Makers of semiconductor deposition equipment need a remote plasma source. It turns NF3 into atomic fluorine, which cleans film off the walls of a deposition chamber between runs. The source is clamped by its gas outlet to the chamber's lid. It needs to be one closed unit holding its own power conversion and controls, because there is no rack space beside the chamber.

An installer connects gas, water, three-phase power and a control cable. The plasma is lit in argon, and then NF3 is let in. Fluorine attacks whatever it touches, so the gas-side parts will wear and a workshop must be able to exchange them. No water may reach the vacuum if a joint fails. About 400 units a year are needed. This is a premium product: a stopped chamber costs the user more than the source does, so uptime ranks above price.

| Item | Target or limit |
|---|---|
| Gas | up to 2 slm of NF3 at 1 to 10 Torr, at least 95% dissociated |
| Gas ports | KF40 bulkhead on two opposite faces: recess 41.2 x 2.5 mm, six M5 on 62 mm, screws entering up to 6.5 mm; clear passage at least 20 mm |
| Cooling water | 5.7 L/min below 30 C, at most 6.9 bar; compression fittings for 3/8 in tube |
| Supply | three phases, 200 to 208 V, 30 A breaker; rectangular connector size 16 B |
| Control | D connectors, 25 and 9 pins |
| Size without plugs | at most 500 x 210 mm, 285 mm over the ports |
| Mass | at most 20 kg |
| Room | 5 to 40 C |
| Safety | opening a service cover, overheating or the tool's interlock stops the plasma; stored voltage below 60 V within 5 s |

**Design reasoning**

**1. What 2 slm of NF3 demands**

- 2 slm is 2 / 22.4 / 60 = 1.5 mmol/s. Splitting NF3 into atoms takes about 840 kJ/mol, so the bare minimum is 1.25 kW. Gas heating and recombination on the walls take more, so I plan for 3.5 kW in the plasma and 4 kW from the mains.
- Mains current is at least 4000 / (1.732 x 200) = 11.5 A. Even at a power factor of 0.7 it is 11.5 / 0.7 = 16.4 A, well inside the 30 A breaker.
- The water warms by 4000 / (0.095 kg/s x 4190) = 10 K.
- The hard cases are heat in the channel walls, fluorine at every seal, and the moment before the plasma lights.

**2. Let the plasma be the secondary winding**

- Electrodes in the gas would be eaten by fluorine.
- A coil round a ceramic tube is the real rival. Quartz is etched, though, and an alumina tube needs a water jacket against it, so a crack would let water into the vacuum.
- I choose a closed gas loop threaded through ferrite cores. Its walls can then be cooled metal.

**3. Two cores, three turns each**

- Rectified 208 V gives a bus of about 290 V. Three turns put 290 / 3 = 97 V round each core, and two cores add to 193 V round the loop.
- I estimate that the burning plasma holds 106 to 150 V. One core with three turns falls short. With two turns it gives 145 V, but its flux density rises to 0.22 T.
- Each core is 71 / 48 x 36 mm, a section of 11.5 x 36 = 414 mm². At 400 kHz the peak is 97 / (4 x 400 000 x 0.000414) = 0.146 T, and only until the plasma lights.
- At 106 V the plasma carries 33 A. Each primary then carries 11 A, and the bridge 22 A.
- A 2.2 µH series choke (5.5 ohms at 400 kHz) ballasts the plasma.

**4. One block shape, used twice**

- A one-piece metal ring would be a shorted turn and could not take closed cores. Two identical 6061-T6 blocks meet inside the cores instead, with a 2 mm break in each leg.
- All channels are straight 25 mm bores. The plasma side has 50 µm of hard anodising.
- In each break an alumina ring backs an FFKM O-ring, squeezed from 2.5 to 2 mm (20%). A lip on one nose enters a recess in the other with 1 mm of gap, which hides ring and seal from the plasma.
- Four alumina bushes centre the blocks and stop them at 2 mm. They stand 8 mm out of their seats and the lip 3.5 mm, so the bushes engage first.
- Four M6 bolts pass through alumina sleeves, so they don't bridge the break.

**5. Water that never meets a vacuum joint**

- Channels drilled in the blocks would cool best, but would put water on aluminium beside copper and stainless steel, with plugs to seal.
- I use a closed circuit of copper and stainless steel tubes. Two 9.53 mm tubes cross each port plate, and tees feed a copper hairpin down the block's back. It lies half in the block and half in a plate that clamps it.
- A 2.5 mm restrictor ahead of each U-tube diverts most of the flow, an estimated five sixths, through the hairpin.
- I expect channel walls near 140 C, still to be tested.

**6. Ports and fittings**

- Each port plate carries the KF40 face. A screwed-in, hard-anodised ring lines its bore and can be replaced.
- Nuts are tightened to about 30 Nm, which would twist soft copper. An edge plate with hexagon holes holds each pair of fitting bodies.

**7. Electronics on the same water**

- The rear clamp plate is wide enough to be the cold plate for four MOSFETs, rectifier and contactor. The front one carries the ignition module.
- Ignition pulses of 4 kV act through a sapphire window, so no electrode touches the gas. A light sensor behind the other window confirms the plasma.
- A 60 mm fan cools the boards.

**8. A case that stays cooler than the blocks**

- Two 9.53 mm side plates carry the fuse and control boards, line filter, 15 V supply, choke and current transformer. They stand off the blocks on eight stainless spacers, each passing 16 W/mK x 167 mm² / 33.7 mm = 0.08 W/K.
- Three folded covers and a rear panel of 1.52 mm sheet close the case. Each presses an interlock switch. These switches sit on the right side plate, and their plungers lie 82.6 - 81 = 1.6 mm behind the flanges, so that plate can't come off before the covers.
- The left side plate has no switch, and alone it would come off with all four still pressed. Two stops on it therefore reach 14.5 mm behind the flanges of the top and front covers. They end 2 mm short of the sheets, so the plate can't be slid far enough up or down to unhook it. One of those covers has to come off first, and that opens its switch.

**Processes at 400 a year**

| Pieces | Process | What it asks |
|---|---|---|
| Blocks, port plates, cold and clamp plates, side plates and their stops | milled | straight bores, open pockets, cutter radii |
| Port rings, window clamps, tees, restrictors, spacers, electrode | turned | thread reliefs, cross holes in a jig |
| Covers, rear panel, edge plates | laser cut, covers and panel also folded | one bend radius, holes clear of bends |
| Tubes | sawn, and bent where they turn | radius over 2 diameters, straight ends |
| Break rings, bushes, cores | pressed, fired, ground | plain rings |
| Primaries; boards | wound on the cores; etched and soldered | room in the core's bore; screw holes in the corners |
| Core pads; core filler | die-cut; poured | one thickness; a gap in each pad that lets the filler by |

Casting the blocks would need tooling for only 800 a year and risks pores in a vacuum wall.

**Bought parts:** O-rings, sapphire windows, compression fittings, MOSFETs, rectifier, contactor, choke, line filter, 15 V supply, ignition module, light sensor, current transformer, switches, fan, lamps, connectors, bolt sleeves, MOSFET insulators, cable tie mounts, seam tape and fasteners.

**Order of assembly**

1. Braze and test each copper loop in the open. Slide it into its port plate, solder the last two fittings, and fit edge plates, nuts and port ring.
2. Lay wound cores, pads, bushes, break rings and O-rings between the blocks. Bolt up, then pot the cores under vacuum.
3. Fit port plates, windows, sensor and electrode; test with helium.
4. Fit clamp plate and igniter, then cold plate, power devices and power board.
5. Fit the side plates, wired on the bench, then the rear panel.
6. Fit covers, seam tape and outside tubes. Test water, earth bond, interlocks and power.

**Check against the brief**

| Target | Verdict |
|---|---|
| 2 slm, 95% dissociated | to be tested from 1 to 10 Torr, as is lighting in argon; 3.5 kW is 2.8 times the bare minimum |
| KF40 ports, passage 20 mm | met: recess 41.2 x 2.5 mm, six M5 on 62 mm, passage 25 mm throughout |
| KF40 screws entering 6.5 mm | met narrowly as drawn: 0.3 mm is left above the copper tubes, or 0.2 mm if a tube lies high in its bore. Machining errors can use that up, so tolerances for bores and port face must be set before release |
| Water, 5.7 L/min at 6.9 bar | fittings met; flow and pressure to be tested |
| 200 to 208 V, 30 A | met by calculation; each phase is fused at 20 A |
| Power and control connectors | met: size 16 B; D connectors with 25 and 9 pins |
| 500 x 210 x 285 mm | met: 445 x 188 x 256 mm, and under 451 mm long as the latch swings |
| 20 kg | met by estimate: 17.2 kg, to be weighed |
| 5 to 40 C room | to be tested |
| Interlocks | met for all four covers, overheating and the tool's loop: four cover and three thermal switches lie in series ahead of that loop; neither side plate comes off before a cover |
| Below 60 V in 5 s | estimated at 4 s, to be tested |
| No water into the vacuum | met: solid metal or an O-ring lies between every water joint and the gas |
| Gas-side parts exchangeable | met: port rings unscrew and the blocks unbolt, at the cost of new potting |
| Clamped by its outlet | met: 17.2 kg at most 200 mm off the port's axis and a 100 N cable pull at 240 mm make 58 Nm. Over the 62 mm circle that is 0.9 kN, and a single M5 holds over 5 kN |
| Uptime | not shown: the life of anodising, seals and windows in fluorine has to be tested, and service intervals set from it |
| Price | not costed |

**Trade-offs I accept**

- In argon the plasma voltage is lower, so at 22 A only about 2.3 kW reaches it.
- Parting the blocks means renewing the cores' potting.

**What I don't accept**

Fuses, filter, 15 V supply and the contactor's input stay live until the plug is pulled, even with a cover off. Fingers must be kept from them, and that need is missed. Before release, all bare live parts ahead of the contactor, the fuse board's included, need insulating shields. I still have to work out how high the fuse board's parts stand, where the leads leave a shield, and how it comes off when a fuse is changed. The model doesn't yet have those shields.

With 4 L/min at 30 C the front block's thermal switch may reach 105 C, and it opens at 110 C. Those 5 K must cover the switch's tolerance and my estimate's error, or the plasma stops needlessly. Both have to be pinned down, and the switch or the cooling changed if they don't fit.

design.py (build123d, millimetres) builds the pieces and their assembly, and ends with product, the parts list, where each made piece names the folder of its shop programs. Its other words: bodies: what moves as one, the first standing still; joins: how the copies of a body hold; joints: a tree, each at 0 in the pose drawn; holds_by: the pair that keeps a setting, or hand, or load; stops: copies that meet at the end of a range; order: each copy with the way it comes from, and how far; show: about six seconds of the product at work; stands: false if it is held, hung or bolted down; mounted: what a wall, door or bench holds; part_of: the larger machine; in_place: wound, tied or threaded where it sits; yearly: how many are made in a year; spec: the ratings, loads, sizes and flows of such a product; harnesses: wires and cables with their ends, holds and runs, cut to length. Part 1 of 3:

FILE: design.py
"""Toroidal remote plasma source: two water-cooled blocks form a gas loop, which a 400 kHz bridge drives through two ferrite cores."""

from itertools import pairwise
from math import dist, radians, sqrt, tan

from build123d import *


# Whole unit: the loop's centre is on x = 0, y = 0; the sloped front is +y. It lies outlet up; in use it stands on that port.
HEIGHT = 256
MID = HEIGHT / 2
CLEAR = {3: 3.4, 4: 4.5, 5: 5.5, 6: 6.6}
CSK = 2.24  # ISO 10642 head, in screw diameters

# Port plate, about the port's axis on its outer face
PLATE_W, PLATE_L, PLATE_T, PLATE_R, PLATE_EDGE = 101.6, 98, 32, 1.5, 0.4
PORT_Y, PLATE_OFF = 37.5, 10
FACE_D, FACE_DEPTH = 76, 1
KF_D, KF_DEPTH, KF_CIRCLE, KF_THREAD, KF_MOUTH = 41.2, 2.5, 62, 7, 6.4  # KF40 bulkhead port, ISO 2861: six M5, which may enter 6.5; the copper tubes lie below
KF_HOLES = [tuple(p.position)[:2] for p in PolarLocations(KF_CIRCLE / 2, 6, 30)]
PLATE_SCREWS = [(x, PLATE_OFF + y) for x in (-44.5, 44.5) for y in (-35.5, -10, 10, 35.5)]
CBORE_D, CBORE_DEPTH = 9.5, 6
RING_D, RING_T, PIN_D, PIN_R = 41, 2, 2, 16.2
RING_M, RING_PITCH, RING_THREAD, RING_SKIRT, RING_RELIEF = 30, 1, 9, 28.6, 2
RING_SEAT = FACE_DEPTH + KF_DEPTH + RING_T
RING_L = PLATE_T - RING_SEAT - 0.3

# Water
TUBE_D, TUBE_WALL, TUBE_X, TUBE_DEPTH, BEND_R = 9.53, 0.9, 22, 12, 22
TUBE_SEAT, TUBE_BORE = 9.6, 9.8  # sockets and beds; the bores in the port plates
# Each port plate has one brazed loop: its two tubes, a tee on each, and between the tees a hairpin that cools the block
HAIRPIN_Z, TEE_D, TEE_TOP, TEE_FOOT, TEE_SOCKET, TEE_HOLE, TEE_PLAY = -50, 15, 7, 15, 8, 7.5, 0.5
RESTRICTOR_D, RESTRICTOR_L, ORIFICE = 7.65, 5, 2.5  # ahead of each U-tube: five sixths of the water take the hairpin
EDGE_W, EDGE_T, EDGE_TOP, EDGE_FOOT, EDGE_SCREW_X, EDGE_THREAD, LOCK_T = 90, 4.76, 11.7, 18.3, 41, 7.5, 0.9
BODY_FLATS, KEY_PLAY = 15.9, 0.2
SOLDER_DEPTH, TUBE_STOP, NUT_START, NUT_END = 4, 7, 7.5, 21.8  # from the edge plate, along a fitting for 3/8 in tube, thread 9/16-20
FITTING_M, FITTING_END = 14.29, 15.5
U_LEG = 24
SLOPE_START, TUBE_FRONT = 97, 163  # the long tube falls at 45 degrees between these

# Plasma block, about the loop's centre
BLOCK_L = HEIGHT - 2 * PLATE_T
BACK, HEAD_Y = 68, PLATE_OFF + PLATE_L / 2 - PORT_Y
HEAD_T, BORE, LEG_Z, BREAK = 14, 25, 39, 2
TAIL = HEAD_T + BREAK - BLOCK_L / 2
NOSE_D, POCKET_D, POCKET_Y = 44, 75, 21.5
LIP_D, LIP_H, LIP_GAP, LIP_R = 29.4, 3.5, 1, 1
RECESS_D, RECESS_DEPTH = LIP_D + 2 * LIP_GAP, LIP_H - BREAK + LIP_GAP
LONG_BORE, CROSS_BORE = BLOCK_L / 2 + LEG_Z + BORE / 2 + 1, LIP_H + PORT_Y - 4
LEAD_W, LEAD_Y = 12, 5
BOLT_X, BOLT_Z, BOLT_HOLE, BOLT_CBORE, BOLT_DEPTH, BOLT_THREAD = 42, 64, 8.2, 13.5, 10, 14
BOLT_HOLES = [(x, BOLT_Z) for x in (-BOLT_X, BOLT_X)]
BUSH_D, BUSH_BORE, BUSH_SEAT, BUSH_DEPTH = 12, 6.4, 12.1, 6
BUSH_L = 2 * BUSH_DEPTH + BREAK
MOUNTS = [(x, z) for x in (-33, 33) for z in (-62, 8, 76)]
FLANK_AT = (-35, -60)  # a thermal switch on the right, an earth lead on the left
TEES = [(x, PORT_Y - BACK, -TUBE_DEPTH) for x in (-TUBE_X, TUBE_X)]
TEE_INSET, TEE_POCKET = PLATE_L - HEAD_Y - BACK, PLATE_T - TUBE_DEPTH + TEE_TOP + TEE_PLAY
SPACER_Y, SPACER_Z, SPACER_D, SPACER_THREAD = 55, 40, 16, 14
BLOCK_THREAD = 12
CORD, GROOVE_W, GROOVE_DEPTH, SEAL_D, WINDOW_SEAL_D = 2.5, 3.4, 1.95, 36, 16
WINDOW_D, WINDOW_T, WINDOW_SEAT, WINDOW_DEPTH, SIGHT_D = 25.4, 2, 25.6, 12, 10
CLAMP_T, CLAMP_NOSE, CLAMP_THREAD, CLAMP_DRILLED, PROBE_M = 12, 3, 8, 9.5, 8  # the clamp has the port ring's thread
CLAMP_PINS, CLAMP_PIN_D, CLAMP_PIN_DEPTH = [(-11, 0), (11, 0)], 3, 5
SPIGOT_L = WINDOW_DEPTH - WINDOW_T
KNOB_D, KNOB_L, TIP_D, TIP_L, PROBE_FROM, PROBE_TO = 14, 10, 6.2, CLAMP_T + SPIGOT_L - 0.3, 2.5, 20.5
CORE_D, CORE_BORE, CORE_L, CORE_EDGE, WRAP, TURNS, LEAD_GAP, LEAD_AT, PAD_T = 71, 48, 36, 1, 1, 3, 4, 45, 3
PAD_D, PAD_BORE, PAD_GAP, BREAK_BORE = POCKET_D - 0.6, NOSE_D + 0.6, 12, LIP_D + 0.3
SLEEVE_T, WASHER_T = 2, 1.6  # ceramic sleeves keep RF current off the bolts

# Case: outlines are (y, z) on the outer face, with the inside to the left
SIDE_X, SIDE_T, SIDE_FRONT, SIDE_REAR, SIDE_Z, SIDE_CORNER, SIDE_EDGE = 84.5, 9.53, 165, -239.5, 18.5, 4, 2
SWEEP_Y, SWEEP_R, SWEEP_BLEND = 40, 148, 25
SIDE_THREAD, SPACER_L = 6.4, SIDE_X - PLATE_W / 2
SIDE_VENTS = [(96 + 7 * i, 100 + 7 * j) for i in range(5) for j in range(8)]  # draw the fan's air along the blocks
TOOTH_T = 0.35  # a toothed washer in each countersink bites through the powder and earths the cover
SHEET, SHEET_R, FLANGE, NUT_DEPTH, CLINCH_D = 1.52, 1.52, 18, 11, 5.4
BEND, RELIEF = SHEET_R + SHEET, 0.5  # the flanges stop short of each crease
COVER_X = SIDE_X - 0.4  # leaves room for the bends' scatter and two coats of powder
FRONT_Y, REAR_Y, FLOOR_Z, CREASE_Y, CREASE_Z, STEP_Y, LIP = 152.5, -226.5, 31, 75, 171, -100.5, 20
STEP, STEP_RUN = 8, 3.5  # passes under the turning nuts, and slopes to clear the brake's die
DECK_Z = HEIGHT - FLOOR_Z
SEAM_Y, SEAM, TAPE_W, TAPE_T = PORT_Y - PLATE_OFF, 0.4, 12.7, 0.2
NOTCH_W, NOTCH_L = PLATE_W + 1, PLATE_L / 2 + 0.25
FRONT_COVER = [(SEAM_Y + SEAM, FLOOR_Z), (FRONT_Y, FLOOR_Z), (FRONT_Y, CREASE_Z), (CREASE_Y, DECK_Z), (SEAM - SEAM_Y, DECK_Z)]
TOP_COVER = [(-SEAM_Y - SEAM, DECK_Z), (STEP_Y + STEP_RUN, DECK_Z), (STEP_Y - STEP_RUN, DECK_Z + STEP), (REAR_Y, DECK_Z + STEP), (REAR_Y, DECK_Z + STEP - LIP)]
BOTTOM_COVER = [(REAR_Y, FLOOR_Z + LIP), (REAR_Y, FLOOR_Z), (SEAM_Y - SEAM, FLOOR_Z)]
REAR_PANEL = [(REAR_Y, TOP_COVER[-1][1] - 2 * SEAM), (REAR_Y, BOTTOM_COVER[0][1] + 2 * SEAM)]
# The faces that have side flanges, and the screws along each
FRONT_FLANGES, TOP_FLANGES, BOTTOM_FLANGES, REAR_FLANGES = {0: [30], 1: [70], 2: [], 3: [72]}, {0: [30], 2: [88]}, {1: [40, 224]}, {0: [24, 138]}
COVERS = [(FRONT_COVER, FRONT_FLANGES), (TOP_COVER, TOP_FLANGES), (BOTTOM_COVER, BOTTOM_FLANGES), (REAR_PANEL, REAR_FLANGES)]

# Rear panel, as (x, z)
INLET_Z, INLET_L, INLET_W, INLET_H, INLET_FLANGE, INLET_PIVOT = 176, 93, 43, 29, 5, 14  # rectangular connector, size 16 B
INLET_CUT, INLET_HOLES = (82, 35), [(x, y) for x in (-51.5, 51.5) for y in (-16, 16)]
LATCH_X, LATCH_OPEN, LATCH_SHUT = 53.5, -34.6, 17
INLET_POLES = [-24, -8, 8, 24]  # L1, L2, L3, earth
FAN_AT, FAN_HOLES, FAN_T = (-38, 90), [(x, y) for x in (-25, 25) for y in (-25, 25)], 25
DSUBS = [((38, 68), 47, 42.5), ((38, 90), 25, 20.5)]  # D connectors, 25 and 9 pins: place, jack screws, rear-mount opening
DSUB_W, JACK_M, JACK_PITCH, JACK_HOLE, LAMP_D = 11.4, 2.84, 0.635, 3.1, 8  # jack screws 4-40 UNC
LAMPS_AT = [(x, 110) for x in (20, 38, 56)]  # ready, plasma on, fault
LAMP_TAGS = {"anode": (0, 2, -18), "cathode": (0, -2, -18)}
# Slots as (x, z, length, width): the way out, narrow and clear of the fuse board, and the fan's
VENTS = [(5 * k, 137, 20, 2.4) for k in range(-2, 14)] + [(FAN_AT[0] + 6 * k, FAN_AT[1], 52 - 2 * k * k, 4) for k in range(-3, 4)]

# Electrics
COLD_W, CLAMP_PLATE_W, COLD_TOP, COLD_T, BOLT_ACCESS, WINDOW_ACCESS = 154, 80, 92, 12.7, 11, 31  # about the loop's centre
COLD_THREAD = {3: 7.5, 4: COLD_T + 2, 5: COLD_T + 2}
PCB_T, PCB_R, PCB_HOLE, PCB_INSET, STANDOFF = 1.6, 2, 3.2, 5, 12
POWER_SIZE, FUSE_SIZE, CONTROL_SIZE = (116, 102), (66, 96), (66, 140)
POWER_AT, RECTIFIER_AT, SWITCH_AT, BOND_AT, CONTACTOR_AT, IGNITER_AT = (19, 39), (-61, 64), (-54, 24), (-48, -50), (41, -46), (0, 40)
FET_X, FET_PIN_Y, FET_HOLE_Y, FET_PITCH, FET_PIN, FET_T, FET_PAD = [-36, -12, 12, 36], -8, 11, 5.45, 1.5, 5, 0.5  # TO-247
DRIVER_HOLE = 6.5  # in the power board, over each MOSFET's screw and over the block bolt that it hides
DRIVER_HOLES = [*[(x, FET_HOLE_Y) for x in FET_X], (BOLT_X - POWER_AT[0], BOLT_Z - POWER_AT[1])]
POWER_PADS = {"plus": (-50, 30), "minus": (-50, 14), "out a": (34, 34), "out b": (46, 18), "drive": (0, -45)}
FUSE_LANES, FUSE_PAD_Y = [-18, 0, 18], 30
TERMINAL_HOLE, TERMINAL_H, TERMINAL_PITCH, TERMINAL_PIN = 4.3, 6, 5.87, 1.85
POWER_TERMINALS, FUSE_TERMINALS = list(POWER_PADS.values())[:4], [(x, y) for y in (FUSE_PAD_Y, -FUSE_PAD_Y) for x in FUSE_LANES]
CONTROL_PLUGS = {"supply": (-27, -52), "light": (-27, -32), "igniter": (-27, -12), "current": (-27, 8), "guards": (-27, 28), "drive": (-27, 48),
                 "tool": (27, -38), "serial": (27, -8), "lamps": (27, 16), "fan": (27, 40), "contactor": (-27, -22)}
EAR_T, FILTER_EAR, SUPPLY_EAR, SENSOR_EAR, CHOKE_EAR, CONTACTOR_EAR, SENSOR_EYE, IGNITER_BASE = 1, 50, 54, 12, 35, 27, 14, 2
FILTER_SIZE, FILTER_BLOCK_X, FILTER_TWIN, FILTER_POLES = (88, 56, 45), 34, 3, [(0, y, 10) for y in (-16, 0, 16)]
SUPPLY_SIZE, SUPPLY_SOCKETS = (78, 51, 28), {"mains": ((0, 12, 9), (15.4, 10.6)), "15 V": ((0, -12, 9), (8.9, 8.3))}  # mouth, and its size
RECTIFIER_POLES = [(-10, -10, 10), (0, -11, 10), (-10, 10, 10), (10, 10, 10), (10, -10, 10)]  # tabs 6.3: three phases, plus, minus
SWITCH_H, SWITCH_PITCH = 10, 8  # tabs 4.8
CHOKE_SIZE, CHOKE_POLE = (58, 44, 20), (22, 24, 10)
CONTACTOR_SIZE, CONTACTOR_ENTRY = (45, 45, 46), 38
CONTACTOR_POLES = {-1: [-17, -8, 1], 1: [-17, -8, 1, 10, 17]}  # line side: three phases; load side: three phases and the coil
IGNITER_HOLES, IGNITER_POLES = [(0, -33), (0, 33)], {"15 V": (-15, 20, 35), "pulse": (0, 20, 33), "return": (18, 20, 27)}
GUARD_SIZE, GUARD_HOLES, GUARD_REACH, PLUNGER_D = (14, 28, 11), [(0, -9.5), (0, 9.5)], 34, 4
# Where each cover presses its switch, as y, z and the plunger's way: rear, bottom, front, top
GUARD_TIPS = [(REAR_Y + SHEET, 58, -90), (15, FLOOR_Z + SHEET, 180), (FRONT_Y - SHEET, 75, 90), (-40, DECK_Z - SHEET, 0)]
# Stops on the left plate, behind the flanges of the top and front covers; the slot also lets the clinch nuts by
STOP_SLOT, STOP_REACH, STOP_TIPS = 5, 32, [(-40, DECK_Z - SHEET - 2, 0), (110, FLOOR_Z + SHEET + 2, 180)]

# Wiring
NOTCH_DEPTH, NOTCH_R = 13.5, 8.5
COLD_NOTCHES = [(-1, -1, 48), (-1, -58, 22), (1, 10, 22), (1, -58, 22)]  # side, place, width: for the 15 V supply, earth, RF and signals
POWER_NOTCH = (-29, 20, 8)  # place, width, depth: in line with the cold plate's, for the RF leads
MOUNT_W, MOUNT_H, MOUNT_FOOT, MOUNT_SCREW, STICKY_W = 9.5, 6, 2.5, 10, 12.7
# Cable tie mounts: the bridge's place on its plate, and the way to its screw
LEFT_TIES = {"load": (-126, 152, -90), "feed": (-96, 140, 0), "earth low": (24, 60, 180), "earth front": (72, 128, -90)}
RIGHT_TIES = {"rf": (103, 154, 90), "board": (130, 112, -90), "fork": (112, 70, 180), "cross": (90, 96, -90), "notch": (56, 70, 0),
              "bay": (-4, 87, 180), "riser": (18, 118, -90), "top": (18, 176, -90), "front": (-72, 70, 0)}
COLD_TIES = {"middle": (10, -18, 180), "left": (-44, -18, 0), "earth": (-71, -41, 90), "earth cross": (-12, -75, 180)}
CLAMP_TIES = {"return": (-33, -24, -90)}
PANEL_TIES = {"fan": (4, 120, 0), "corner": (74, 140, 90)}  # adhesive, so that no screw shows outside
TAB_L = {4.8: 6, 6.3: 8}  # tabs for push-on terminals, DIN 46244, by their width
STAR_T, LUG_T = 1, 1  # serrated washer under each earth lug; a lug's tongue

UP, DOWN = (Align.CENTER, Align.CENTER, Align.MIN), (Align.CENTER, Align.CENTER, Align.MAX)
CUT = Mode.SUBTRACT


def turned(*profile):
    """Revolves an outline of (radius, z) about z."""
    with BuildPart() as part:
        with BuildSketch(Plane.XZ):
            Polygon(*profile, align=None)
        revolve(axis=Axis.Z)
    return part.part


def ring(outer, inner, length):
    with BuildPart() as part:
        Cylinder(outer / 2, length, align=UP)
        Hole(inner / 2)
    return part.part


def hexagon(flats, start, end):
    """A hexagon with its corners turned off at both ends."""
    r = flats / 2
    with BuildPart() as part:
        with BuildSketch(Plane.XY.offset(start)):
            RegularPolygon(r, 6, major_radius=False)
        extrude(amount=end - start)
        add(turned((0, start), (0.98 * r, start), (1.2 * r, start + r / 8), (1.2 * r, end - r / 8), (0.98 * r, end), (0, end)), mode=Mode.INTERSECT)
    return part.part


def tapped(size, core, thread, spare=2):
    """What drill and tap take out under z = 0."""
    return turned((0, 0), (size / 2, 0), (size / 2, -thread), (core / 2, -thread), (core / 2, -thread - spare), (0, -thread - spare - 0.3 * core))


def drilled(d, depth):
    return turned((0, 0), (d / 2, 0), (d / 2, -depth), (0, -depth - 0.3 * d))


def seal_groove(seal):
    return Pos(0, 0, -GROOVE_DEPTH) * ring(seal + 2 * GROOVE_W, seal, GROOVE_DEPTH)


def corners(size):
    return [(x * (size[0] / 2 - PCB_INSET), y * (size[1] / 2 - PCB_INSET)) for x in (-1, 1) for y in (-1, 1)]


def faces_of(outline):
    """A plane on each face of a cover: y along it, z into the case."""
    return [Plane((0, *a), (1, 0, 0), (0, a[1] - b[1], b[0] - a[0])) for a, b in pairwise(outline)]


def creases_of(outline):
    """The angle at each point of a cover, positive inward, and how far its radius runs along the faces."""
    angles = [a.y_dir.get_signed_angle(b.y_dir, Vector(1, 0, 0)) for a, b in pairwise(faces_of(outline))]
    return [(angle, (BEND if angle > 0 else SHEET_R) * tan(radians(abs(angle) / 2))) for angle in (0, *angles, 0)]


def flanges_of(outline):
    """Along each face: where its flange starts, where its tip starts and ends between the mitres, and where it ends."""
    cuts = [(run + RELIEF * bool(angle), (FLANGE - BEND) * tan(radians(max(angle, 0) / 2))) for angle, run in creases_of(outline)]
    return [(a, a + mitre_a, dist(*ends) - b - mitre_b, dist(*ends) - b) for ends, ((a, mitre_a), (b, mitre_b)) in zip(pairwise(outline), pairwise(cuts))]


def spot(place, x=0, y=0, z=0):
    return tuple(round(v, 3) for v in (place * Pos(x, y, z)).position)


# Places. Blocks, port plates and windows are the same twice over, turned about x.
TO_REAR, TO_FRONT, FLIP = Rot(90, 0, 0), Rot(-90, 0, 0), Rot(180, 0, 0)
HALVES = [Pos(0, 0, MID), Pos(0, 0, MID) * FLIP]
PORT = Pos(0, -PORT_Y, MID)
PLATE_ENDS = [Pos(0, PLATE_OFF + PLATE_L / 2, -TUBE_DEPTH) * TO_FRONT * Rot(0, 0, 180), Pos(0, PLATE_OFF - PLATE_L / 2, -TUBE_DEPTH) * TO_REAR]
BLOCK_BACK = Pos(0, -BACK, 0) * TO_REAR
WINDOW = BLOCK_BACK * Pos(0, -LEG_Z, 0)
LEGS = [Pos(0, 0, MID + z) * TO_FRONT for z in (LEG_Z, -LEG_Z)]
PORTS = [half * PORT for half in HALVES]
WINDOWS = [half * WINDOW for half in HALVES]
EDGES = [port * end for port in PORTS for end in PLATE_ENDS]
FITTINGS = [edge * Pos(x, 0, EDGE_T) for edge in EDGES for x in (-TUBE_X, TUBE_X)]
EDGE_SCREWS = [edge * Pos(x, 0, EDGE_T) for edge in EDGES for x in (-EDGE_SCREW_X, EDGE_SCREW_X)]
SUPPLY_FITTING, RETURN_FITTING = FITTINGS[0], FITTINGS[7]
TUBED = FITTINGS[1:7]
BOLTS = [half * BLOCK_BACK * Pos(*p, -BOLT_DEPTH) for half in HALVES for p in BOLT_HOLES]
FLANKS = [Pos(s * PLATE_W / 2, *FLANK_AT) * Rot(0, s * 90, 0) for s in (-1, 1)]
LEFT, RIGHT = Location(Plane.YZ.offset(-SIDE_X)), Location(Plane((SIDE_X, 0, 0), (0, -1, 0), (-1, 0, 0)))
REAR = Pos(0, REAR_Y, 0) * TO_REAR
INLET, FAN = REAR * Pos(0, INLET_Z, 0), REAR * Pos(*FAN_AT, -SHEET) * FLIP
COLD, CLAMP_PLATE = [half * BLOCK_BACK * Pos(0, 0, COLD_T) for half in HALVES]
POWER = COLD * Pos(*POWER_AT, STANDOFF)
FETS = [POWER * Pos(x, FET_HOLE_Y, -STANDOFF) for x in FET_X]
RECTIFIER, SWITCH, CONTACTOR = COLD * Pos(*RECTIFIER_AT), COLD * Pos(*SWITCH_AT), COLD * Pos(*CONTACTOR_AT)
BLOCK_SWITCHES = [half * FLANKS[1] for half in HALVES]
IGNITER = CLAMP_PLATE * Pos(*IGNITER_AT) * Rot(0, 0, 180)
FUSES, CONTROL = LEFT * Pos(-172, 165, STANDOFF), RIGHT * Pos(172, 136, STANDOFF)
FILTER, SUPPLY, EARTH = LEFT * Pos(-143, 81), LEFT * Pos(0, MID), LEFT * Pos(-131, 180)
SENSOR, CHOKE = RIGHT * Pos(42, 138), RIGHT * Pos(-50, MID)
GUARDS = [RIGHT * Pos(-y, z) * Rot(0, 0, way) * Pos(0, -GUARD_REACH) for y, z, way in GUARD_TIPS]
GUARD_SCREWS = [guard * Pos(*p) for guard in GUARDS for p in GUARD_HOLES]
STOPS = [LEFT * Pos(y, z) * Rot(0, 0, way) * Pos(0, -STOP_REACH) for y, z, way in STOP_TIPS]
STOP_SCREWS = [stop * Pos(*p) for stop in STOPS for p in GUARD_HOLES]
# Earth leads end on bare lands: left plate, right plate, cold plate, both blocks
BONDS = [LEFT * Pos(-122, 124), RIGHT * Pos(118, 54), COLD * Pos(*BOND_AT), *[half * FLANKS[0] for half in HALVES]]
FILTER_BLOCKS = [FILTER * Pos(x, 0, FILTER_SIZE[2]) for x in (-FILTER_BLOCK_X, FILTER_BLOCK_X)]
SUPPLY_BLOCK = SUPPLY * Pos(-SUPPLY_SIZE[0] / 2, 0, 11) * Rot(0, -90, 0)
CHOKE_POLES = [Pos(CHOKE_POLE[0], s * CHOKE_POLE[1], CHOKE_POLE[2]) * Rot(-s * 90, 0, 0) for s in (-1, 1)]  # in below, out above
# Screw terminals: J1 to J4 of the power board, then J1 to J6 of the fuse board
TERMINALS = [board * Pos(*at, PCB_T + TERMINAL_H) for board, pads in ((POWER, POWER_TERMINALS), (FUSES, FUSE_TERMINALS)) for at in pads]
TIES = {name: plate * Pos(x, y) * Rot(0, 0, turn) for plate, ties in ((LEFT, LEFT_TIES), (RIGHT, RIGHT_TIES), (COLD, COLD_TIES), (CLAMP_PLATE, CLAMP_TIES))
        for name, (x, y, turn) in ties.items()}
TIE_SCREWS = {name: place * Pos(MOUNT_SCREW, 0) for name, place in TIES.items()}
STICKY_TIES = {name: REAR * Pos(x, z, -SHEET) * Rot(0, 0, turn) * FLIP for name, (x, z, turn) in PANEL_TIES.items()}
POSTS = [board * Pos(*p, -STANDOFF) for board, size in ((POWER, POWER_SIZE), (FUSES, FUSE_SIZE), (CONTROL, CONTROL_SIZE)) for p in corners(size)]
EARS = [unit * Pos(x, 0, 0) for unit, ear in ((FILTER, FILTER_EAR), (SUPPLY, SUPPLY_EAR), (SENSOR, SENSOR_EAR), (CHOKE, CHOKE_EAR), (CONTACTOR * Rot(0, 0, 90), CONTACTOR_EAR))
        for x in (-ear, ear)]
COVER_SCREWS = [spot(faces_of(outline)[k].location, 0, s, NUT_DEPTH)[1:] for outline, flanges in COVERS for k, screws in flanges.items() for s in screws]
SPACERS = [(y, MID + z) for y in (-SPACER_Y, SPACER_Y) for z in (-SPACER_Z, SPACER_Z)]
SIDE_TAPS = {-1: {3: [spot(p)[1:] for p in (*POSTS[4:8], *STOP_SCREWS, *map(TIE_SCREWS.get, LEFT_TIES))], 4: [spot(p)[1:] for p in (*EARS[:4], EARTH, BONDS[0])]},
             1: {3: [spot(p)[1:] for p in (*POSTS[8:], *GUARD_SCREWS, *map(TIE_SCREWS.get, RIGHT_TIES))], 4: [spot(p)[1:] for p in (*EARS[4:8], BONDS[1])]}}
COLD_TAPS = {size: [spot(COLD.inverse() * p)[:2] for p in places]
             for size, places in ((3, [*POSTS[:4], *FETS, *map(TIE_SCREWS.get, COLD_TIES)]), (4, [SWITCH, BONDS[2], *EARS[8:]]), (5, [RECTIFIER]))}
CLAMP_PLATE_TAPS = {3: [spot(CLAMP_PLATE.inverse() * TIE_SCREWS["return"])[:2]], 4: [(IGNITER_AT[0] + x, IGNITER_AT[1] + y) for x, y in IGNITER_HOLES]}
TAP_DRILL = {3: 2.5, 4: 3.3, 5: 4.2, 6: 5, 8: 6.8}


def u_path(leg):
    """Two legs along y, from y = 0, and the bend that joins them."""
    with BuildLine() as path:
        Line((-TUBE_X, 0), (-TUBE_X, leg))
        ThreePointArc((-TUBE_X, leg), (0, leg + TUBE_X), (TUBE_X, leg))
        Line((TUBE_X, leg), (TUBE_X, 0))
    return path.wire()


def tube_along(path, d=TUBE_D, wall=TUBE_WALL):
    with BuildPart() as part:
        with BuildSketch(Plane(path @ 0, z_dir=path % 0)):
            Circle(d / 2)
            if wall:
                Circle(d / 2 - wall, mode=CUT)
        sweep(path=path)
    return part.part


def hairpin_bed():
    """The hairpin's room, as seen on a block's back: half of it in the block, half in the plate that clamps it."""
    return Pos(0, HAIRPIN_Z + HAIRPIN_LEG) * FLIP * tube_along(u_path(HAIRPIN_LEG), TUBE_SEAT, 0)


def make_block():
    """One half of the loop: a long bore from the port and two cross legs. Each leg ends in a nose, inside its core.

    Both blocks are earthed outside the cores. Their noses don't touch, so only the plasma threads a core
    """
    top, face = BLOCK_L / 2, -BREAK / 2
    with BuildPart() as part:
        with BuildSketch(Plane.YZ):
            Polygon((-BACK, top), (-BACK, TAIL), (face, TAIL), (face, top - HEAD_T), (HEAD_Y, top - HEAD_T), (HEAD_Y, top), align=None)
        extrude(amount=PLATE_W / 2, both=True)
        # Core pockets and the slots for the primaries' leads
        with Locations(*[Pos(0, -POCKET_Y, z) * TO_FRONT for z in (LEG_Z, -LEG_Z)]):
            add(ring(POCKET_D, NOSE_D, POCKET_Y), mode=CUT)
        with Locations(*[(PLATE_W / 2, 0, z) for z in (LEG_Z, -LEG_Z)]):
            Box(PLATE_W - (POCKET_D + NOSE_D) / 2, 2 * LEAD_Y, LEAD_W, mode=CUT)
        # A lip on one nose enters a recess in the other block's, and shades ring and seal from the plasma
        with Locations(Pos(0, face, LEG_Z) * TO_FRONT):
            Cylinder(LIP_D / 2, LIP_H, align=UP)
        with Locations(Pos(0, face, -LEG_Z) * TO_FRONT):
            Cylinder(RECESS_D / 2, RECESS_DEPTH, align=DOWN, mode=CUT)
        # Gas channel. Abrasive flow rounds the edges where its bores cross; those radii are left out
        with Locations((0, -PORT_Y, top)):
            add(drilled(BORE, LONG_BORE), mode=CUT)
            with Locations(*PLATE_SCREWS):
                add(tapped(5, TAP_DRILL[5], HEAD_T + 2), mode=CUT)
        with Locations(*[Pos(0, LIP_H, z) * TO_FRONT for z in (LEG_Z, -LEG_Z)]):
            add(drilled(BORE, CROSS_BORE), mode=CUT)
        # The anodising needs round edges on lip and recess
        rims = [(LIP_D, face + LIP_H), (BORE, face + LIP_H), (RECESS_D, face), (BORE, face - RECESS_DEPTH)]
        fillet([e for e in part.edges().filter_by(GeomType.CIRCLE) if any(dist((2 * e.radius, e.center().Y), rim) < 0.01 for rim in rims)], LIP_R)
        with Locations(BLOCK_BACK):
            add(hairpin_bed(), mode=CUT)
            with Locations(*MOUNTS):
                add(tapped(5, TAP_DRILL[5], BLOCK_THREAD), mode=CUT)
        # Window seat, and the thread for its clamp
        with Locations(WINDOW):
            Cylinder(RING_M / 2, CLAMP_THREAD, align=DOWN, mode=CUT)
            Cylinder((RING_M - RING_PITCH) / 2, CLAMP_DRILLED, align=DOWN, mode=CUT)
            Cylinder(WINDOW_SEAT / 2, WINDOW_DEPTH, align=DOWN, mode=CUT)
            Cylinder(SIGHT_D / 2, BACK - PORT_Y, align=DOWN, mode=CUT)
            with Locations((0, 0, -WINDOW_DEPTH)):
                add(seal_groove(WINDOW_SEAL_D), mode=CUT)
        # Bolts to the other block, and the seats of their bushes
        with Locations(*[BLOCK_BACK * Pos(*p) for p in BOLT_HOLES]):
            CounterBoreHole(BOLT_HOLE / 2, BOLT_CBORE / 2, BOLT_DEPTH, BACK)
        with Locations(*[Pos(x, face, s * z) * TO_FRONT for x, z in BOLT_HOLES for s in (-1, 1)]):
            Cylinder(BUSH_SEAT / 2, BUSH_DEPTH, align=DOWN, mode=CUT)
        with Locations(*[Pos(x, face - BUSH_DEPTH, -z) * TO_FRONT for x, z in BOLT_HOLES]):
            add(tapped(6, TAP_DRILL[6], BOLT_THREAD), mode=CUT)
        # In the flanks: thermal switch, earth lead and spacers
        with Locations(*FLANKS):
            add(tapped(4, TAP_DRILL[4], BLOCK_THREAD), mode=CUT)
        with Locations(*[Pos(s * PLATE_W / 2, -SPACER_Y, z) * Rot(0, s * 90, 0) for s in (-1, 1) for z in (-SPACER_Z, SPACER_Z)]):
            add(tapped(6, TAP_DRILL[6], SPACER_THREAD), mode=CUT)
    return part.part


def make_port_plate():
    with BuildPart() as part:
        with BuildSketch():
            with Locations((0, PLATE_OFF)):
                RectangleRounded(PLATE_W, PLATE_L, PLATE_R)
        extrude(amount=-PLATE_T)
        chamfer(part.edges().group_by(Axis.Z)[-1], PLATE_EDGE)
        Cylinder(FACE_D / 2, FACE_DEPTH, align=DOWN, mode=CUT)
        Cylinder(KF_D / 2, RING_SEAT, align=DOWN, mode=CUT)
        CounterBoreHole((RING_M - RING_PITCH) / 2, RING_M / 2, RING_SEAT + RING_THREAD + 2)
        with Locations(*[(*p, -FACE_DEPTH) for p in KF_HOLES]):
            add(tapped(5, TAP_DRILL[5], KF_THREAD, 1.3), mode=CUT)
            Cone(0, KF_MOUTH / 2, KF_MOUTH / 2, align=DOWN, mode=CUT)
        with Locations(*PLATE_SCREWS):
            CounterBoreHole(CLEAR[5] / 2, CBORE_D / 2, CBORE_DEPTH)
        with Locations(Pos(0, 0, -PLATE_T) * FLIP):
            add(seal_groove(SEAL_D), mode=CUT)
        with Locations(*[PLATE_ENDS[0] * Pos(x, 0) for x in (-TUBE_X, TUBE_X)]):
            Hole(TUBE_BORE / 2)
        # Pockets behind the edge plates: for the tees at one end, and to solder the fittings at the other
        with BuildSketch(Plane.XY.offset(-PLATE_T)):
            with Locations((0, PLATE_OFF)), GridLocations(2 * TUBE_X, PLATE_L, 2, 2):
                SlotCenterToCenter(2 * TEE_INSET, TEE_D + 2 * TEE_PLAY, rotation=90)
        extrude(amount=TEE_POCKET, mode=CUT)
        with Locations(*[end * Pos(x, 0) for end in PLATE_ENDS for x in (-EDGE_SCREW_X, EDGE_SCREW_X)]):
            add(tapped(4, TAP_DRILL[4], EDGE_THREAD, 1.3), mode=CUT)
    return part.part


def make_port_ring():
    """Lines the port plate's bore, and forms the floor of the KF40 recess. A pin spanner turns it."""
    r, m, skirt = BORE / 2, RING_M / 2, RING_SKIRT / 2
    with BuildPart() as part:
        add(turned((r, RING_T), (RING_D / 2, RING_T), (RING_D / 2, 0), (skirt, 0), (skirt, -RING_RELIEF), (m, -RING_RELIEF),
                   (m, m - skirt - RING_THREAD), (skirt, -RING_THREAD), (skirt, -RING_L), (r, -RING_L)))
        with Locations((0, PIN_R), (0, -PIN_R)):
            Hole(PIN_D / 2)
    return part.part


def make_edge_plate():
    """Holds the hexagons of two fittings, and so takes the torque of their nuts."""
    with BuildPart() as part:
        with BuildSketch():
            with Locations((0, (EDGE_TOP - EDGE_FOOT) / 2)):
                Rectangle(EDGE_W, EDGE_TOP + EDGE_FOOT)
            with GridLocations(2 * TUBE_X, 0, 2, 1):
                RegularPolygon((BODY_FLATS + KEY_PLAY) / 2, 6, major_radius=False, mode=CUT)
            with GridLocations(2 * EDGE_SCREW_X, 0, 2, 1):
                Circle(CLEAR[4] / 2, mode=CUT)
        extrude(amount=EDGE_T)
    return part.part


COOLING_L = PLATE_L + 2 * (EDGE_T + SOLDER_DEPTH)
TEE_AT = EDGE_T + SOLDER_DEPTH + TEE_INSET
HAIRPIN_LEG = MID - TUBE_DEPTH - TEE_FOOT + TEE_SOCKET - HAIRPIN_Z
LONG_TUBE = [spot(FITTINGS[1], z=TUBE_STOP), (-TUBE_X, SLOPE_START, HEIGHT - TUBE_DEPTH), (-TUBE_X, TUBE_FRONT, HEIGHT - TUBE_DEPTH - TUBE_FRONT + SLOPE_START),
             (-TUBE_X, TUBE_FRONT, TUBE_DEPTH), spot(FITTINGS[6], z=TUBE_STOP)]


def make_cooling_tube():
    """Its side hole opens into the tee that is brazed round it"""
    with BuildPart() as part:
        add(ring(TUBE_D, TUBE_D - 2 * TUBE_WALL, COOLING_L))
        with Locations(Pos(0, 0, TEE_AT) * TO_REAR):
            Cylinder(TEE_HOLE / 2, TUBE_D, align=UP, mode=CUT)
    return part.part


def make_tee():
    """Slides over a cooling tube, and takes a leg of the hairpin from below"""
    with BuildPart() as part:
        with Locations((0, 0, -TEE_FOOT)):
            Cylinder(TEE_D / 2, TEE_FOOT + TEE_TOP, align=UP)
            Cylinder(TUBE_SEAT / 2, TEE_SOCKET, align=UP, mode=CUT)
            Cylinder(TEE_HOLE / 2, TEE_FOOT, align=UP, mode=CUT)
        with Locations(TO_REAR):
            Hole(TUBE_SEAT / 2)
    return part.part


def make_restrictor():
    return ring(RESTRICTOR_D, ORIFICE, RESTRICTOR_L)


def make_u_tube(leg=U_LEG):
    return tube_along(TO_REAR * u_path(leg))


def make_hairpin():
    return make_u_tube(HAIRPIN_LEG)


def make_long_tube():
    with BuildLine() as path:
        FilletPolyline(*LONG_TUBE, radius=BEND_R)
    return tube_along(path.wire())


def make_break_ring():
    """Parts the metal inside a core and backs the O-ring against the air. With the bushes it sets the squeeze"""
    return ring(SEAL_D, BREAK_BORE, BREAK)


def make_bush():
    """Round each bolt: it centres the blocks on each other before the lips enter, and stops them at the width of the break"""
    return ring(BUSH_D, BUSH_BORE, BUSH_L)


def make_core(length=CORE_L):
    with BuildPart() as part:
        Cylinder(CORE_D / 2, length)
        Hole(CORE_BORE / 2)
        fillet(part.edges().filter_by(GeomType.CIRCLE), CORE_EDGE)
    return part.part


def core_section(grown):
    with BuildSketch(Plane.XZ) as section:
        with Locations(((CORE_D + CORE_BORE) / 4, 0)):
            RectangleRounded((CORE_D - CORE_BORE) / 2 + 2 * grown, CORE_L + 2 * grown, CORE_EDGE + grown)
    return section.sketch


def make_primary():
    """Two paths of three turns, spread round the core, of flat litz that is 1 thick in its film."""
    with BuildPart() as part:
        revolve(core_section(WRAP), Axis.Z)
        revolve(core_section(0), Axis.Z, mode=CUT)
        # The gap between start and finish of the strip
        with PolarLocations(CORE_D / 2, 1, LEAD_AT):
            Box(4 * WRAP, LEAD_GAP, CORE_L / 2, mode=CUT)
    return part.part


def make_core_pad():
    """Soft and self-adhesive: it bears on the turns, and centres and clamps the core. The filler passes its gap"""
    with BuildPart() as part:
        add(ring(PAD_D, PAD_BORE, PAD_T))
        with Locations((PAD_D / 2, 0)):
            Box(PAD_D, PAD_GAP, PAD_T, align=UP, mode=CUT)
    return part.part


def make_core_filler():
    """Soft, heat-conducting silicone, poured through the lead slot: it joins the whole core to nose and pocket"""
    with BuildPart() as part:
        Cylinder(POCKET_D / 2, 2 * (POCKET_Y - PAD_T))
        with Locations((POCKET_D / 2, 0)):
            Box(POCKET_D, PAD_GAP, 2 * POCKET_Y)
        Cylinder(POCKET_D / 2, 2 * POCKET_Y, mode=Mode.INTERSECT)
        Hole(NOSE_D / 2)
        revolve(core_section(WRAP), Axis.Z, mode=CUT)
    return part.part


def make_window_clamp():
    """Screwed in by hand with a pin spanner, until the window lies on its seat"""
    nose, skirt, m = WINDOW_D / 2, RING_SKIRT / 2, RING_M / 2
    with BuildPart() as part:
        add(turned((0, -SPIGOT_L), (nose, -SPIGOT_L), (nose, CLAMP_NOSE - SPIGOT_L), (skirt, CLAMP_NOSE - SPIGOT_L),
                   (m, CLAMP_NOSE - SPIGOT_L + m - skirt), (m, CLAMP_T), (0, CLAMP_T)))
        Hole(PROBE_M / 2)
        with Locations(*[(*p, CLAMP_T) for p in CLAMP_PINS]):
            add(drilled(CLAMP_PIN_D, CLAMP_PIN_DEPTH), mode=CUT)
    return part.part


def make_probe():
    """An M8 body whose collar seats on the clamp, with its tip just short of the window"""
    k, m, tip = KNOB_D / 2, PROBE_M / 2, TIP_D / 2
    return turned((0, KNOB_L), (k, KNOB_L), (k, 0), (tip, 0), (tip, -PROBE_FROM), (m, -PROBE_FROM), (m, m - tip - PROBE_TO), (tip, -PROBE_TO), (tip, -TIP_L), (0, -TIP_L))


def make_electrode():
    with BuildPart() as part:
        add(make_probe())
        with Locations((0, 0, KNOB_L)):
            add(tapped(4, TAP_DRILL[4], SIDE_THREAD, 1.2), mode=CUT)
    return part.part


def make_spacer():
    """Stainless, to keep the blocks' heat out of the side plates"""
    return ring(SPACER_D, CLEAR[6], SPACER_L)


def make_side_stop():
    """Its nose lies behind a cover's flange, so that the left side plate can't come off before that cover"""
    width, length, height = GUARD_SIZE
    with BuildPart() as part:
        Box(width, length, height, align=UP)
        with Locations((0, length / 2, STOP_SLOT)):
            Box(width, STOP_REACH - length / 2, height - STOP_SLOT, align=(Align.CENTER, Align.MIN, Align.MIN))
        with Locations(*GUARD_HOLES):
            Hole(CLEAR[3] / 2)
    return part.part


def cold_outline(width, notches):
    """The wiring passes in open notches, so that each side plate can go on with its leads tied to it"""
    with BuildSketch() as outline:
        with Locations((0, (COLD_TOP + TAIL) / 2)):
            Rectangle(width, COLD_TOP - TAIL)
        for side, at, length in notches:
            with Locations((side * width / 2, at)):
                RectangleRounded(2 * NOTCH_DEPTH, length, NOTCH_R, mode=CUT)
    return outline.face()


def make_cold_plate(width=COLD_W, taps=COLD_TAPS, notches=COLD_NOTCHES):
    """Clamps the hairpin in its bed, with thermal compound, and carries the power devices straight over it"""
    with BuildPart() as part:
        with BuildSketch():
            add(cold_outline(width, notches))
            with Locations(*BOLT_HOLES):
                Circle(BOLT_ACCESS / 2, mode=CUT)
            with Locations((0, -LEG_Z)):
                Circle(WINDOW_ACCESS / 2, mode=CUT)
        extrude(amount=-COLD_T)
        with Locations((0, 0, -COLD_T)):
            add(hairpin_bed(), mode=CUT)
        with Locations(*MOUNTS):
            CounterBoreHole(CLEAR[5] / 2, CBORE_D / 2, CBORE_DEPTH)
        for size, places in taps.items():
            with Locations(*places):
                add(tapped(size, TAP_DRILL[size], COLD_THREAD[size], 1.3), mode=CUT)
    return part.part


def make_clamp_plate():
    """The same on the front block, where it carries the ignition module"""
    return make_cold_plate(CLAMP_PLATE_W, CLAMP_PLATE_TAPS, ())


def side_outline():
    top = HEIGHT - SIDE_Z
    knee = (SIDE_FRONT, top - SWEEP_R + sqrt(SWEEP_R**2 - (SIDE_FRONT - SWEEP_Y) ** 2))
    with BuildSketch() as outline:
        with BuildLine():
            Polyline((SWEEP_Y, top), (SIDE_REAR, top), (SIDE_REAR, SIDE_Z), (SIDE_FRONT, SIDE_Z), knee)
            RadiusArc((SWEEP_Y, top), knee, SWEEP_R)
        make_face()
        fillet(outline.vertices().filter_by(lambda v: v.X < 0 or v.Y < MID), SIDE_CORNER)
        fillet(outline.vertices().sort_by_distance(knee)[0], SWEEP_BLEND)
    return outline.face()


def make_side_plate(side):
    """Drawn in (y, z) of the case."""
    out, into = (Rot(), FLIP) if side > 0 else (FLIP, Rot())
    with BuildPart() as part:
        extrude(side_outline(), SIDE_T / 2, both=True)
        fillet(part.edges().filter_by(Plane.XY), SIDE_EDGE)
        for size, places, washer in ((4, COVER_SCREWS, TOOTH_T), (6, SPACERS, 0)):
            with Locations(*[Pos(*p, side * SIDE_T / 2) * out for p in places]):
                CounterSinkHole(CLEAR[size] / 2, CSK * size / 2 + washer, counter_sink_angle=90)
        with Locations(*SIDE_VENTS):
            Hole(CLEAR[4] / 2)
        for size, places in SIDE_TAPS[side].items():
            with Locations(*[Pos(*p, -side * SIDE_T / 2) * into for p in places]):
                add(tapped(size, TAP_DRILL[size], SIDE_THREAD, 1.1), mode=CUT)
    return part.part

def folded(outline, flanges, notches=()):
    """A sheet bent along the outline, with side flanges for clinch nuts, and a notch for a port plate at each point named."""
    faces = faces_of(outline)
    inward = [faces[0].z_dir, *[(a.z_dir + b.z_dir) / (1 + a.z_dir.dot(b.z_dir)) for a, b in pairwise(faces)], faces[-1].z_dir]
    middle = [(y + n.Y * SHEET / 2, z + n.Z * SHEET / 2) for (y, z), n in zip(outline, inward)]
    with BuildPart() as part:
        with BuildSketch(Plane.YZ):
            with BuildLine():
                FilletPolyline(*middle, radius=SHEET_R + SHEET / 2) if len(middle) > 2 else Line(*middle)
            trace(line_width=SHEET)
        extrude(amount=COVER_X - BEND)
        for k, (face, (start, tip_start, tip_end, end)) in enumerate(zip(faces, flanges_of(outline))):
            with BuildSketch(Plane(face.from_local_coords((COVER_X - BEND, end, BEND)), (1, 0, 0), -face.y_dir)):
                if k in flanges:
                    Circle(BEND)
                    Circle(SHEET_R, mode=CUT)
                    Rectangle(BEND, BEND, align=(Align.MIN, Align.MAX), mode=Mode.INTERSECT)
                else:
                    Polygon((0, -BEND), (BEND, -BEND), (BEND, -SHEET_R), (0, -SHEET_R), align=None)
            extrude(amount=end - start)
            if k in flanges:
                with BuildSketch(Plane(face.from_local_coords((COVER_X, 0, 0)), face.y_dir, (1, 0, 0))):
                    Polygon((start, BEND), (end, BEND), (tip_end, FLANGE), (tip_start, FLANGE), align=None)
                    for screw in flanges[k]:
                        with Locations((screw, NUT_DEPTH)):
                            Circle(CLINCH_D / 2, mode=CUT)
                extrude(amount=-SHEET)
        mirror(about=Plane.YZ)
        for k in notches:
            with Locations((0, *outline[k])):
                Box(NOTCH_W, 2 * NOTCH_L, 4 * SHEET, mode=CUT)
    return part.part


def make_front_cover():
    return folded(FRONT_COVER, FRONT_FLANGES, (0, -1))


def make_top_cover():
    return folded(TOP_COVER, TOP_FLANGES, (0,))


def make_bottom_cover():
    return folded(BOTTOM_COVER, BOTTOM_FLANGES, (-1,))


def panel_openings():
    """For inlet, fan, D connectors, lamps and vents"""
    with BuildSketch(Plane(REAR)) as openings:
        with Locations((0, INLET_Z)):
            RectangleRounded(*INLET_CUT, 2)
            with Locations(*INLET_HOLES):
                Circle(CLEAR[4] / 2)
        with Locations(FAN_AT), Locations(*FAN_HOLES):
            Circle(CLEAR[4] / 2)
        for at, jacks, opening in DSUBS:
            with Locations(at):
                RectangleRounded(opening, DSUB_W, 2)
                with GridLocations(jacks, 0, 2, 1):
                    Circle(JACK_HOLE / 2)
        with Locations(*LAMPS_AT):
            Circle(LAMP_D / 2 + 0.2)
        for x, z, length, width in VENTS:
            with Locations((x, z)):
                SlotOverall(length, width, rotation=90)
    return openings.sketch


def make_rear_panel():
    with BuildPart() as part:
        add(folded(REAR_PANEL, REAR_FLANGES))
        extrude(panel_openings(), SHEET, dir=(0, 1, 0), mode=CUT)
    return part.part


def board_outline(size, notch=None):
    with BuildSketch() as outline:
        RectangleRounded(*size, PCB_R)
        if notch:
            with Locations((size[0] / 2, notch[0])):
                RectangleRounded(2 * notch[2], notch[1], PCB_R, mode=CUT)
    return outline.face()


def make_board(size, *holes, terminals=(), notch=None):
    with BuildPart() as part:
        with BuildSketch():
            add(board_outline(size, notch))
            with Locations(*corners(size)):
                Circle(PCB_HOLE / 2, mode=CUT)
            for d, places in holes:
                with Locations(*places):
                    Circle(d / 2, mode=CUT)
            for at in terminals:
                with Locations(at):
                    Circle(TERMINAL_HOLE / 2, mode=CUT)
                    with GridLocations(TERMINAL_PITCH, TERMINAL_PITCH, 2, 2):
                        Circle(TERMINAL_PIN / 2, mode=CUT)
        extrude(amount=PCB_T)
    return part.part


def make_power_board():
    return make_board(POWER_SIZE, (FET_PIN, [(x + k * FET_PITCH, FET_PIN_Y) for x in FET_X for k in (-1, 0, 1)]), (DRIVER_HOLE, DRIVER_HOLES),
                      terminals=POWER_TERMINALS, notch=POWER_NOTCH)


def make_fuse_board():
    return make_board(FUSE_SIZE, terminals=FUSE_TERMINALS)


def make_control_board():
    return make_board(CONTROL_SIZE)


# Bought parts: their outsides and terminals only


def make_fitting_body():
    r = TUBE_D / 2 + 0.04
    with BuildPart() as part:
        add(hexagon(BODY_FLATS, -EDGE_T, 4.5))
        add(turned((0, 4), (5.8, 4), (5.8, NUT_START), (FITTING_M / 2, NUT_START), (FITTING_M / 2, FITTING_END), (0, FITTING_END)))
        add(turned((0, -EDGE_T), (r, -EDGE_T), (r, SOLDER_DEPTH), (3.6, SOLDER_DEPTH), (3.6, TUBE_STOP), (r, TUBE_STOP), (r, 13), (5.8, FITTING_END), (0, FITTING_END)), mode=CUT)
    return part.part


def make_ferrules(proud=0):
    """Front and back ferrule as one. Until they are swaged on a tube they stand proud of the nut."""
    r = TUBE_D / 2
    return turned((r, 13), (r + 0.04, 13), (5.8, FITTING_END), (6.2, FITTING_END + 1), (6.2, 19.3), (5.5, 19.3), (5.5, NUT_END + proud), (r, NUT_END + proud))


def make_fitting_nut():
    with BuildPart() as part:
        add(hexagon(17.46, NUT_START, 19.4))
        add(turned((0, 19), (8.5, 19), (8.5, NUT_END - 0.5), (8, NUT_END), (0, NUT_END)))
        add(turned((0, NUT_START), (FITTING_M / 2, NUT_START), (FITTING_M / 2, 17.5), (6.3, 17.5), (6.3, 19.3), (5.6, 19.3), (5.6, NUT_END), (0, NUT_END)), mode=CUT)
    return part.part


def make_inlet_housing():
    with BuildPart() as part:
        with BuildSketch():
            RectangleRounded(113, INLET_W, 4)
            with Locations(*INLET_HOLES):
                Circle(CLEAR[4] / 2, mode=CUT)
        extrude(amount=INLET_FLANGE)
        with BuildSketch():
            RectangleRounded(INLET_L, INLET_W, 4)
        extrude(amount=INLET_H)
        with Locations((0, 0, INLET_PIVOT)):
            Cylinder(3, 110, rotation=(0, 90, 0))
        with BuildSketch():
            RectangleRounded(*INLET_CUT, 2)
        extrude(amount=INLET_H, mode=CUT)
    return part.part


def make_inlet_insert():
    with BuildPart() as part:
        with BuildSketch(Plane.XY.offset(2)):
            RectangleRounded(*INLET_CUT, 2)
        extrude(amount=12)
        with Locations((0, 0, 2)):
            Box(72, 30, 14, align=DOWN)
        with Locations((0, 0, 14)), GridLocations(24, 16, 3, 2):
            Cylinder(2, 13, align=UP)
        with Locations(*[(x, 0, -12) for x in INLET_POLES]):
            Cylinder(3.5, 3, align=DOWN)
            Cylinder(2.5, 3, align=DOWN, mode=CUT)
    return part.part


def make_latch_blade():
    """The steel blade in each arm of the lever; its nose hooks over the pin of the plug's hood."""
    with BuildPart() as part:
        with BuildSketch(Plane.YZ):
            Polygon((34.2, 22), (34.2, 33), (26, 33), (23, 40), (23, 49), (20, 51), (14, 50), (14, 47), (18, 44), (8, 24), (14, 22), align=None)
        extrude(amount=1, both=True)
    return part.part


def make_latch_lever():
    with BuildPart() as part:
        with BuildSketch(Plane.YZ.offset(INLET_L / 2 + 3)):
            with Locations((0, INLET_PIVOT)):
                Circle(7)
            Polygon((0, INLET_PIVOT), (4, 10), (16, 20.5), (25, 20.5), (25, 33), (0, 21), align=None)
            with Locations((0, INLET_PIVOT)):
                Circle(3.1, mode=CUT)
        extrude(amount=6)
        with BuildSketch(Plane.XZ.offset(-34)) as grip:
            Polygon((0, 20.5), (57, 20.5), (57, 35), (INLET_L / 2, 35), (INLET_L / 2, 31.5), (0, 31.5), align=None)
            fillet(grip.vertices().group_by(Axis.X)[-1], 2)
        extrude(amount=9)
        # Pockets between the grip's zigzag ribs
        with BuildSketch(Plane.XZ.offset(-34)):
            Polygon((-13, 21.5), (13, 21.5), (0, 29.5), align=None)
            Polygon((17, 21.5), (43, 21.5), (30, 29.5), align=None)
            Polygon((2, 30.3), (15, 22.3), (28, 30.3), align=None)
            Polygon((32, 30.3), (45, 22.3), (45, 30.3), align=None)
        extrude(amount=2, mode=CUT)
        # The grip is undercut for the fingers; its ends stop on the housing
        with BuildSketch(Plane.YZ):
            Polygon((25, 20.5), (31.5, 20.5), (25, 26.5), align=None)
        extrude(amount=41, mode=CUT)
        with Locations((LATCH_X, 0, 0)):
            add(make_latch_blade(), mode=CUT)
        mirror(about=Plane.YZ)
    return part.part


def make_unit(base, holes, hole, body, tabs=(), tab=4.8):
    """A cased unit on a base plate, with its tabs for push-on terminals."""
    with BuildPart() as part:
        Box(*base, align=UP)
        Box(*body, align=UP)
        for root in tabs:
            with Locations(root):
                Box(0.8, tab, TAB_L[tab], align=UP)
        with Locations(*holes):
            Hole(hole / 2)
    return part.part


def make_terminal_block():
    """The filter's screw clamps, two a pole: wires enter from above, the screws lie in the sides."""
    with BuildPart() as part:
        Box(12, 46, FILTER_POLES[0][2], align=UP)
        with Locations(*FILTER_POLES):
            with GridLocations(2 * FILTER_TWIN, 0, 2, 1):
                Hole(2.2, 8)
            with Locations(*across(6, 0, -5)):
                Hole(2.5, 2)
    return part.part


def make_board_terminal():
    """About the face that the lug lies on. Its four solder legs take the screw's torque."""
    with BuildPart() as part:
        Box(7, 7, TERMINAL_H, align=DOWN)
        with Locations((0, 0, -TERMINAL_H)), GridLocations(TERMINAL_PITCH, TERMINAL_PITCH, 2, 2):
            Box(1.1, 1.1, 2.5, align=DOWN)
        Hole(4 / 2)
    return part.part


def make_supply_sockets():
    with BuildPart() as part:
        Box(18, 46, 9, align=UP)
        for mouth, size in SUPPLY_SOCKETS.values():
            with Locations(mouth):
                Box(*size, 8, align=DOWN, mode=CUT)
    return part.part


def make_contactor():
    """Wires enter its screw clamps from both ends; the screws lie in its face."""
    with BuildPart() as part:
        add(make_unit((45, 62, EAR_T), [(0, -CONTACTOR_EAR), (0, CONTACTOR_EAR)], CLEAR[4], CONTACTOR_SIZE))
        for side, poles in CONTACTOR_POLES.items():
            with Locations(*[Pos(x, side * CONTACTOR_SIZE[1] / 2, CONTACTOR_ENTRY) * Rot(-side * 90, 0, 0) for x in poles]):
                Hole(2.5, 10)
            with Locations(*[(x, side * 17, CONTACTOR_SIZE[2]) for x in poles]):
                Hole(2.5, 3)
    return part.part


def make_choke():
    with BuildPart() as part:
        add(make_unit((80, 44, EAR_T), [(-CHOKE_EAR, 0), (CHOKE_EAR, 0)], CLEAR[4], CHOKE_SIZE))
        with Locations(*CHOKE_POLES):
            Cylinder(5, 4, align=DOWN)
            Hole(4 / 2, 9)
    return part.part


def make_igniter():
    """A socket for its 15 V, a tower in which its high-voltage lead is potted, and a tab for the return."""
    with BuildPart() as part:
        add(make_unit((44, 76, IGNITER_BASE), IGNITER_HOLES, CLEAR[4], (44, 56, 27), [IGNITER_POLES["return"]]))
        with Locations(IGNITER_POLES["pulse"]):
            Cylinder(4, 6, align=DOWN)
        with Locations(IGNITER_POLES["15 V"]):
            Box(11, 10.5, 8, align=DOWN)
            Box(*SUPPLY_SOCKETS["15 V"][1], 8, align=DOWN, mode=CUT)
    return part.part


def switch_tabs(height):
    return [(s * SWITCH_PITCH / 2, 0, height) for s in (-1, 1)]
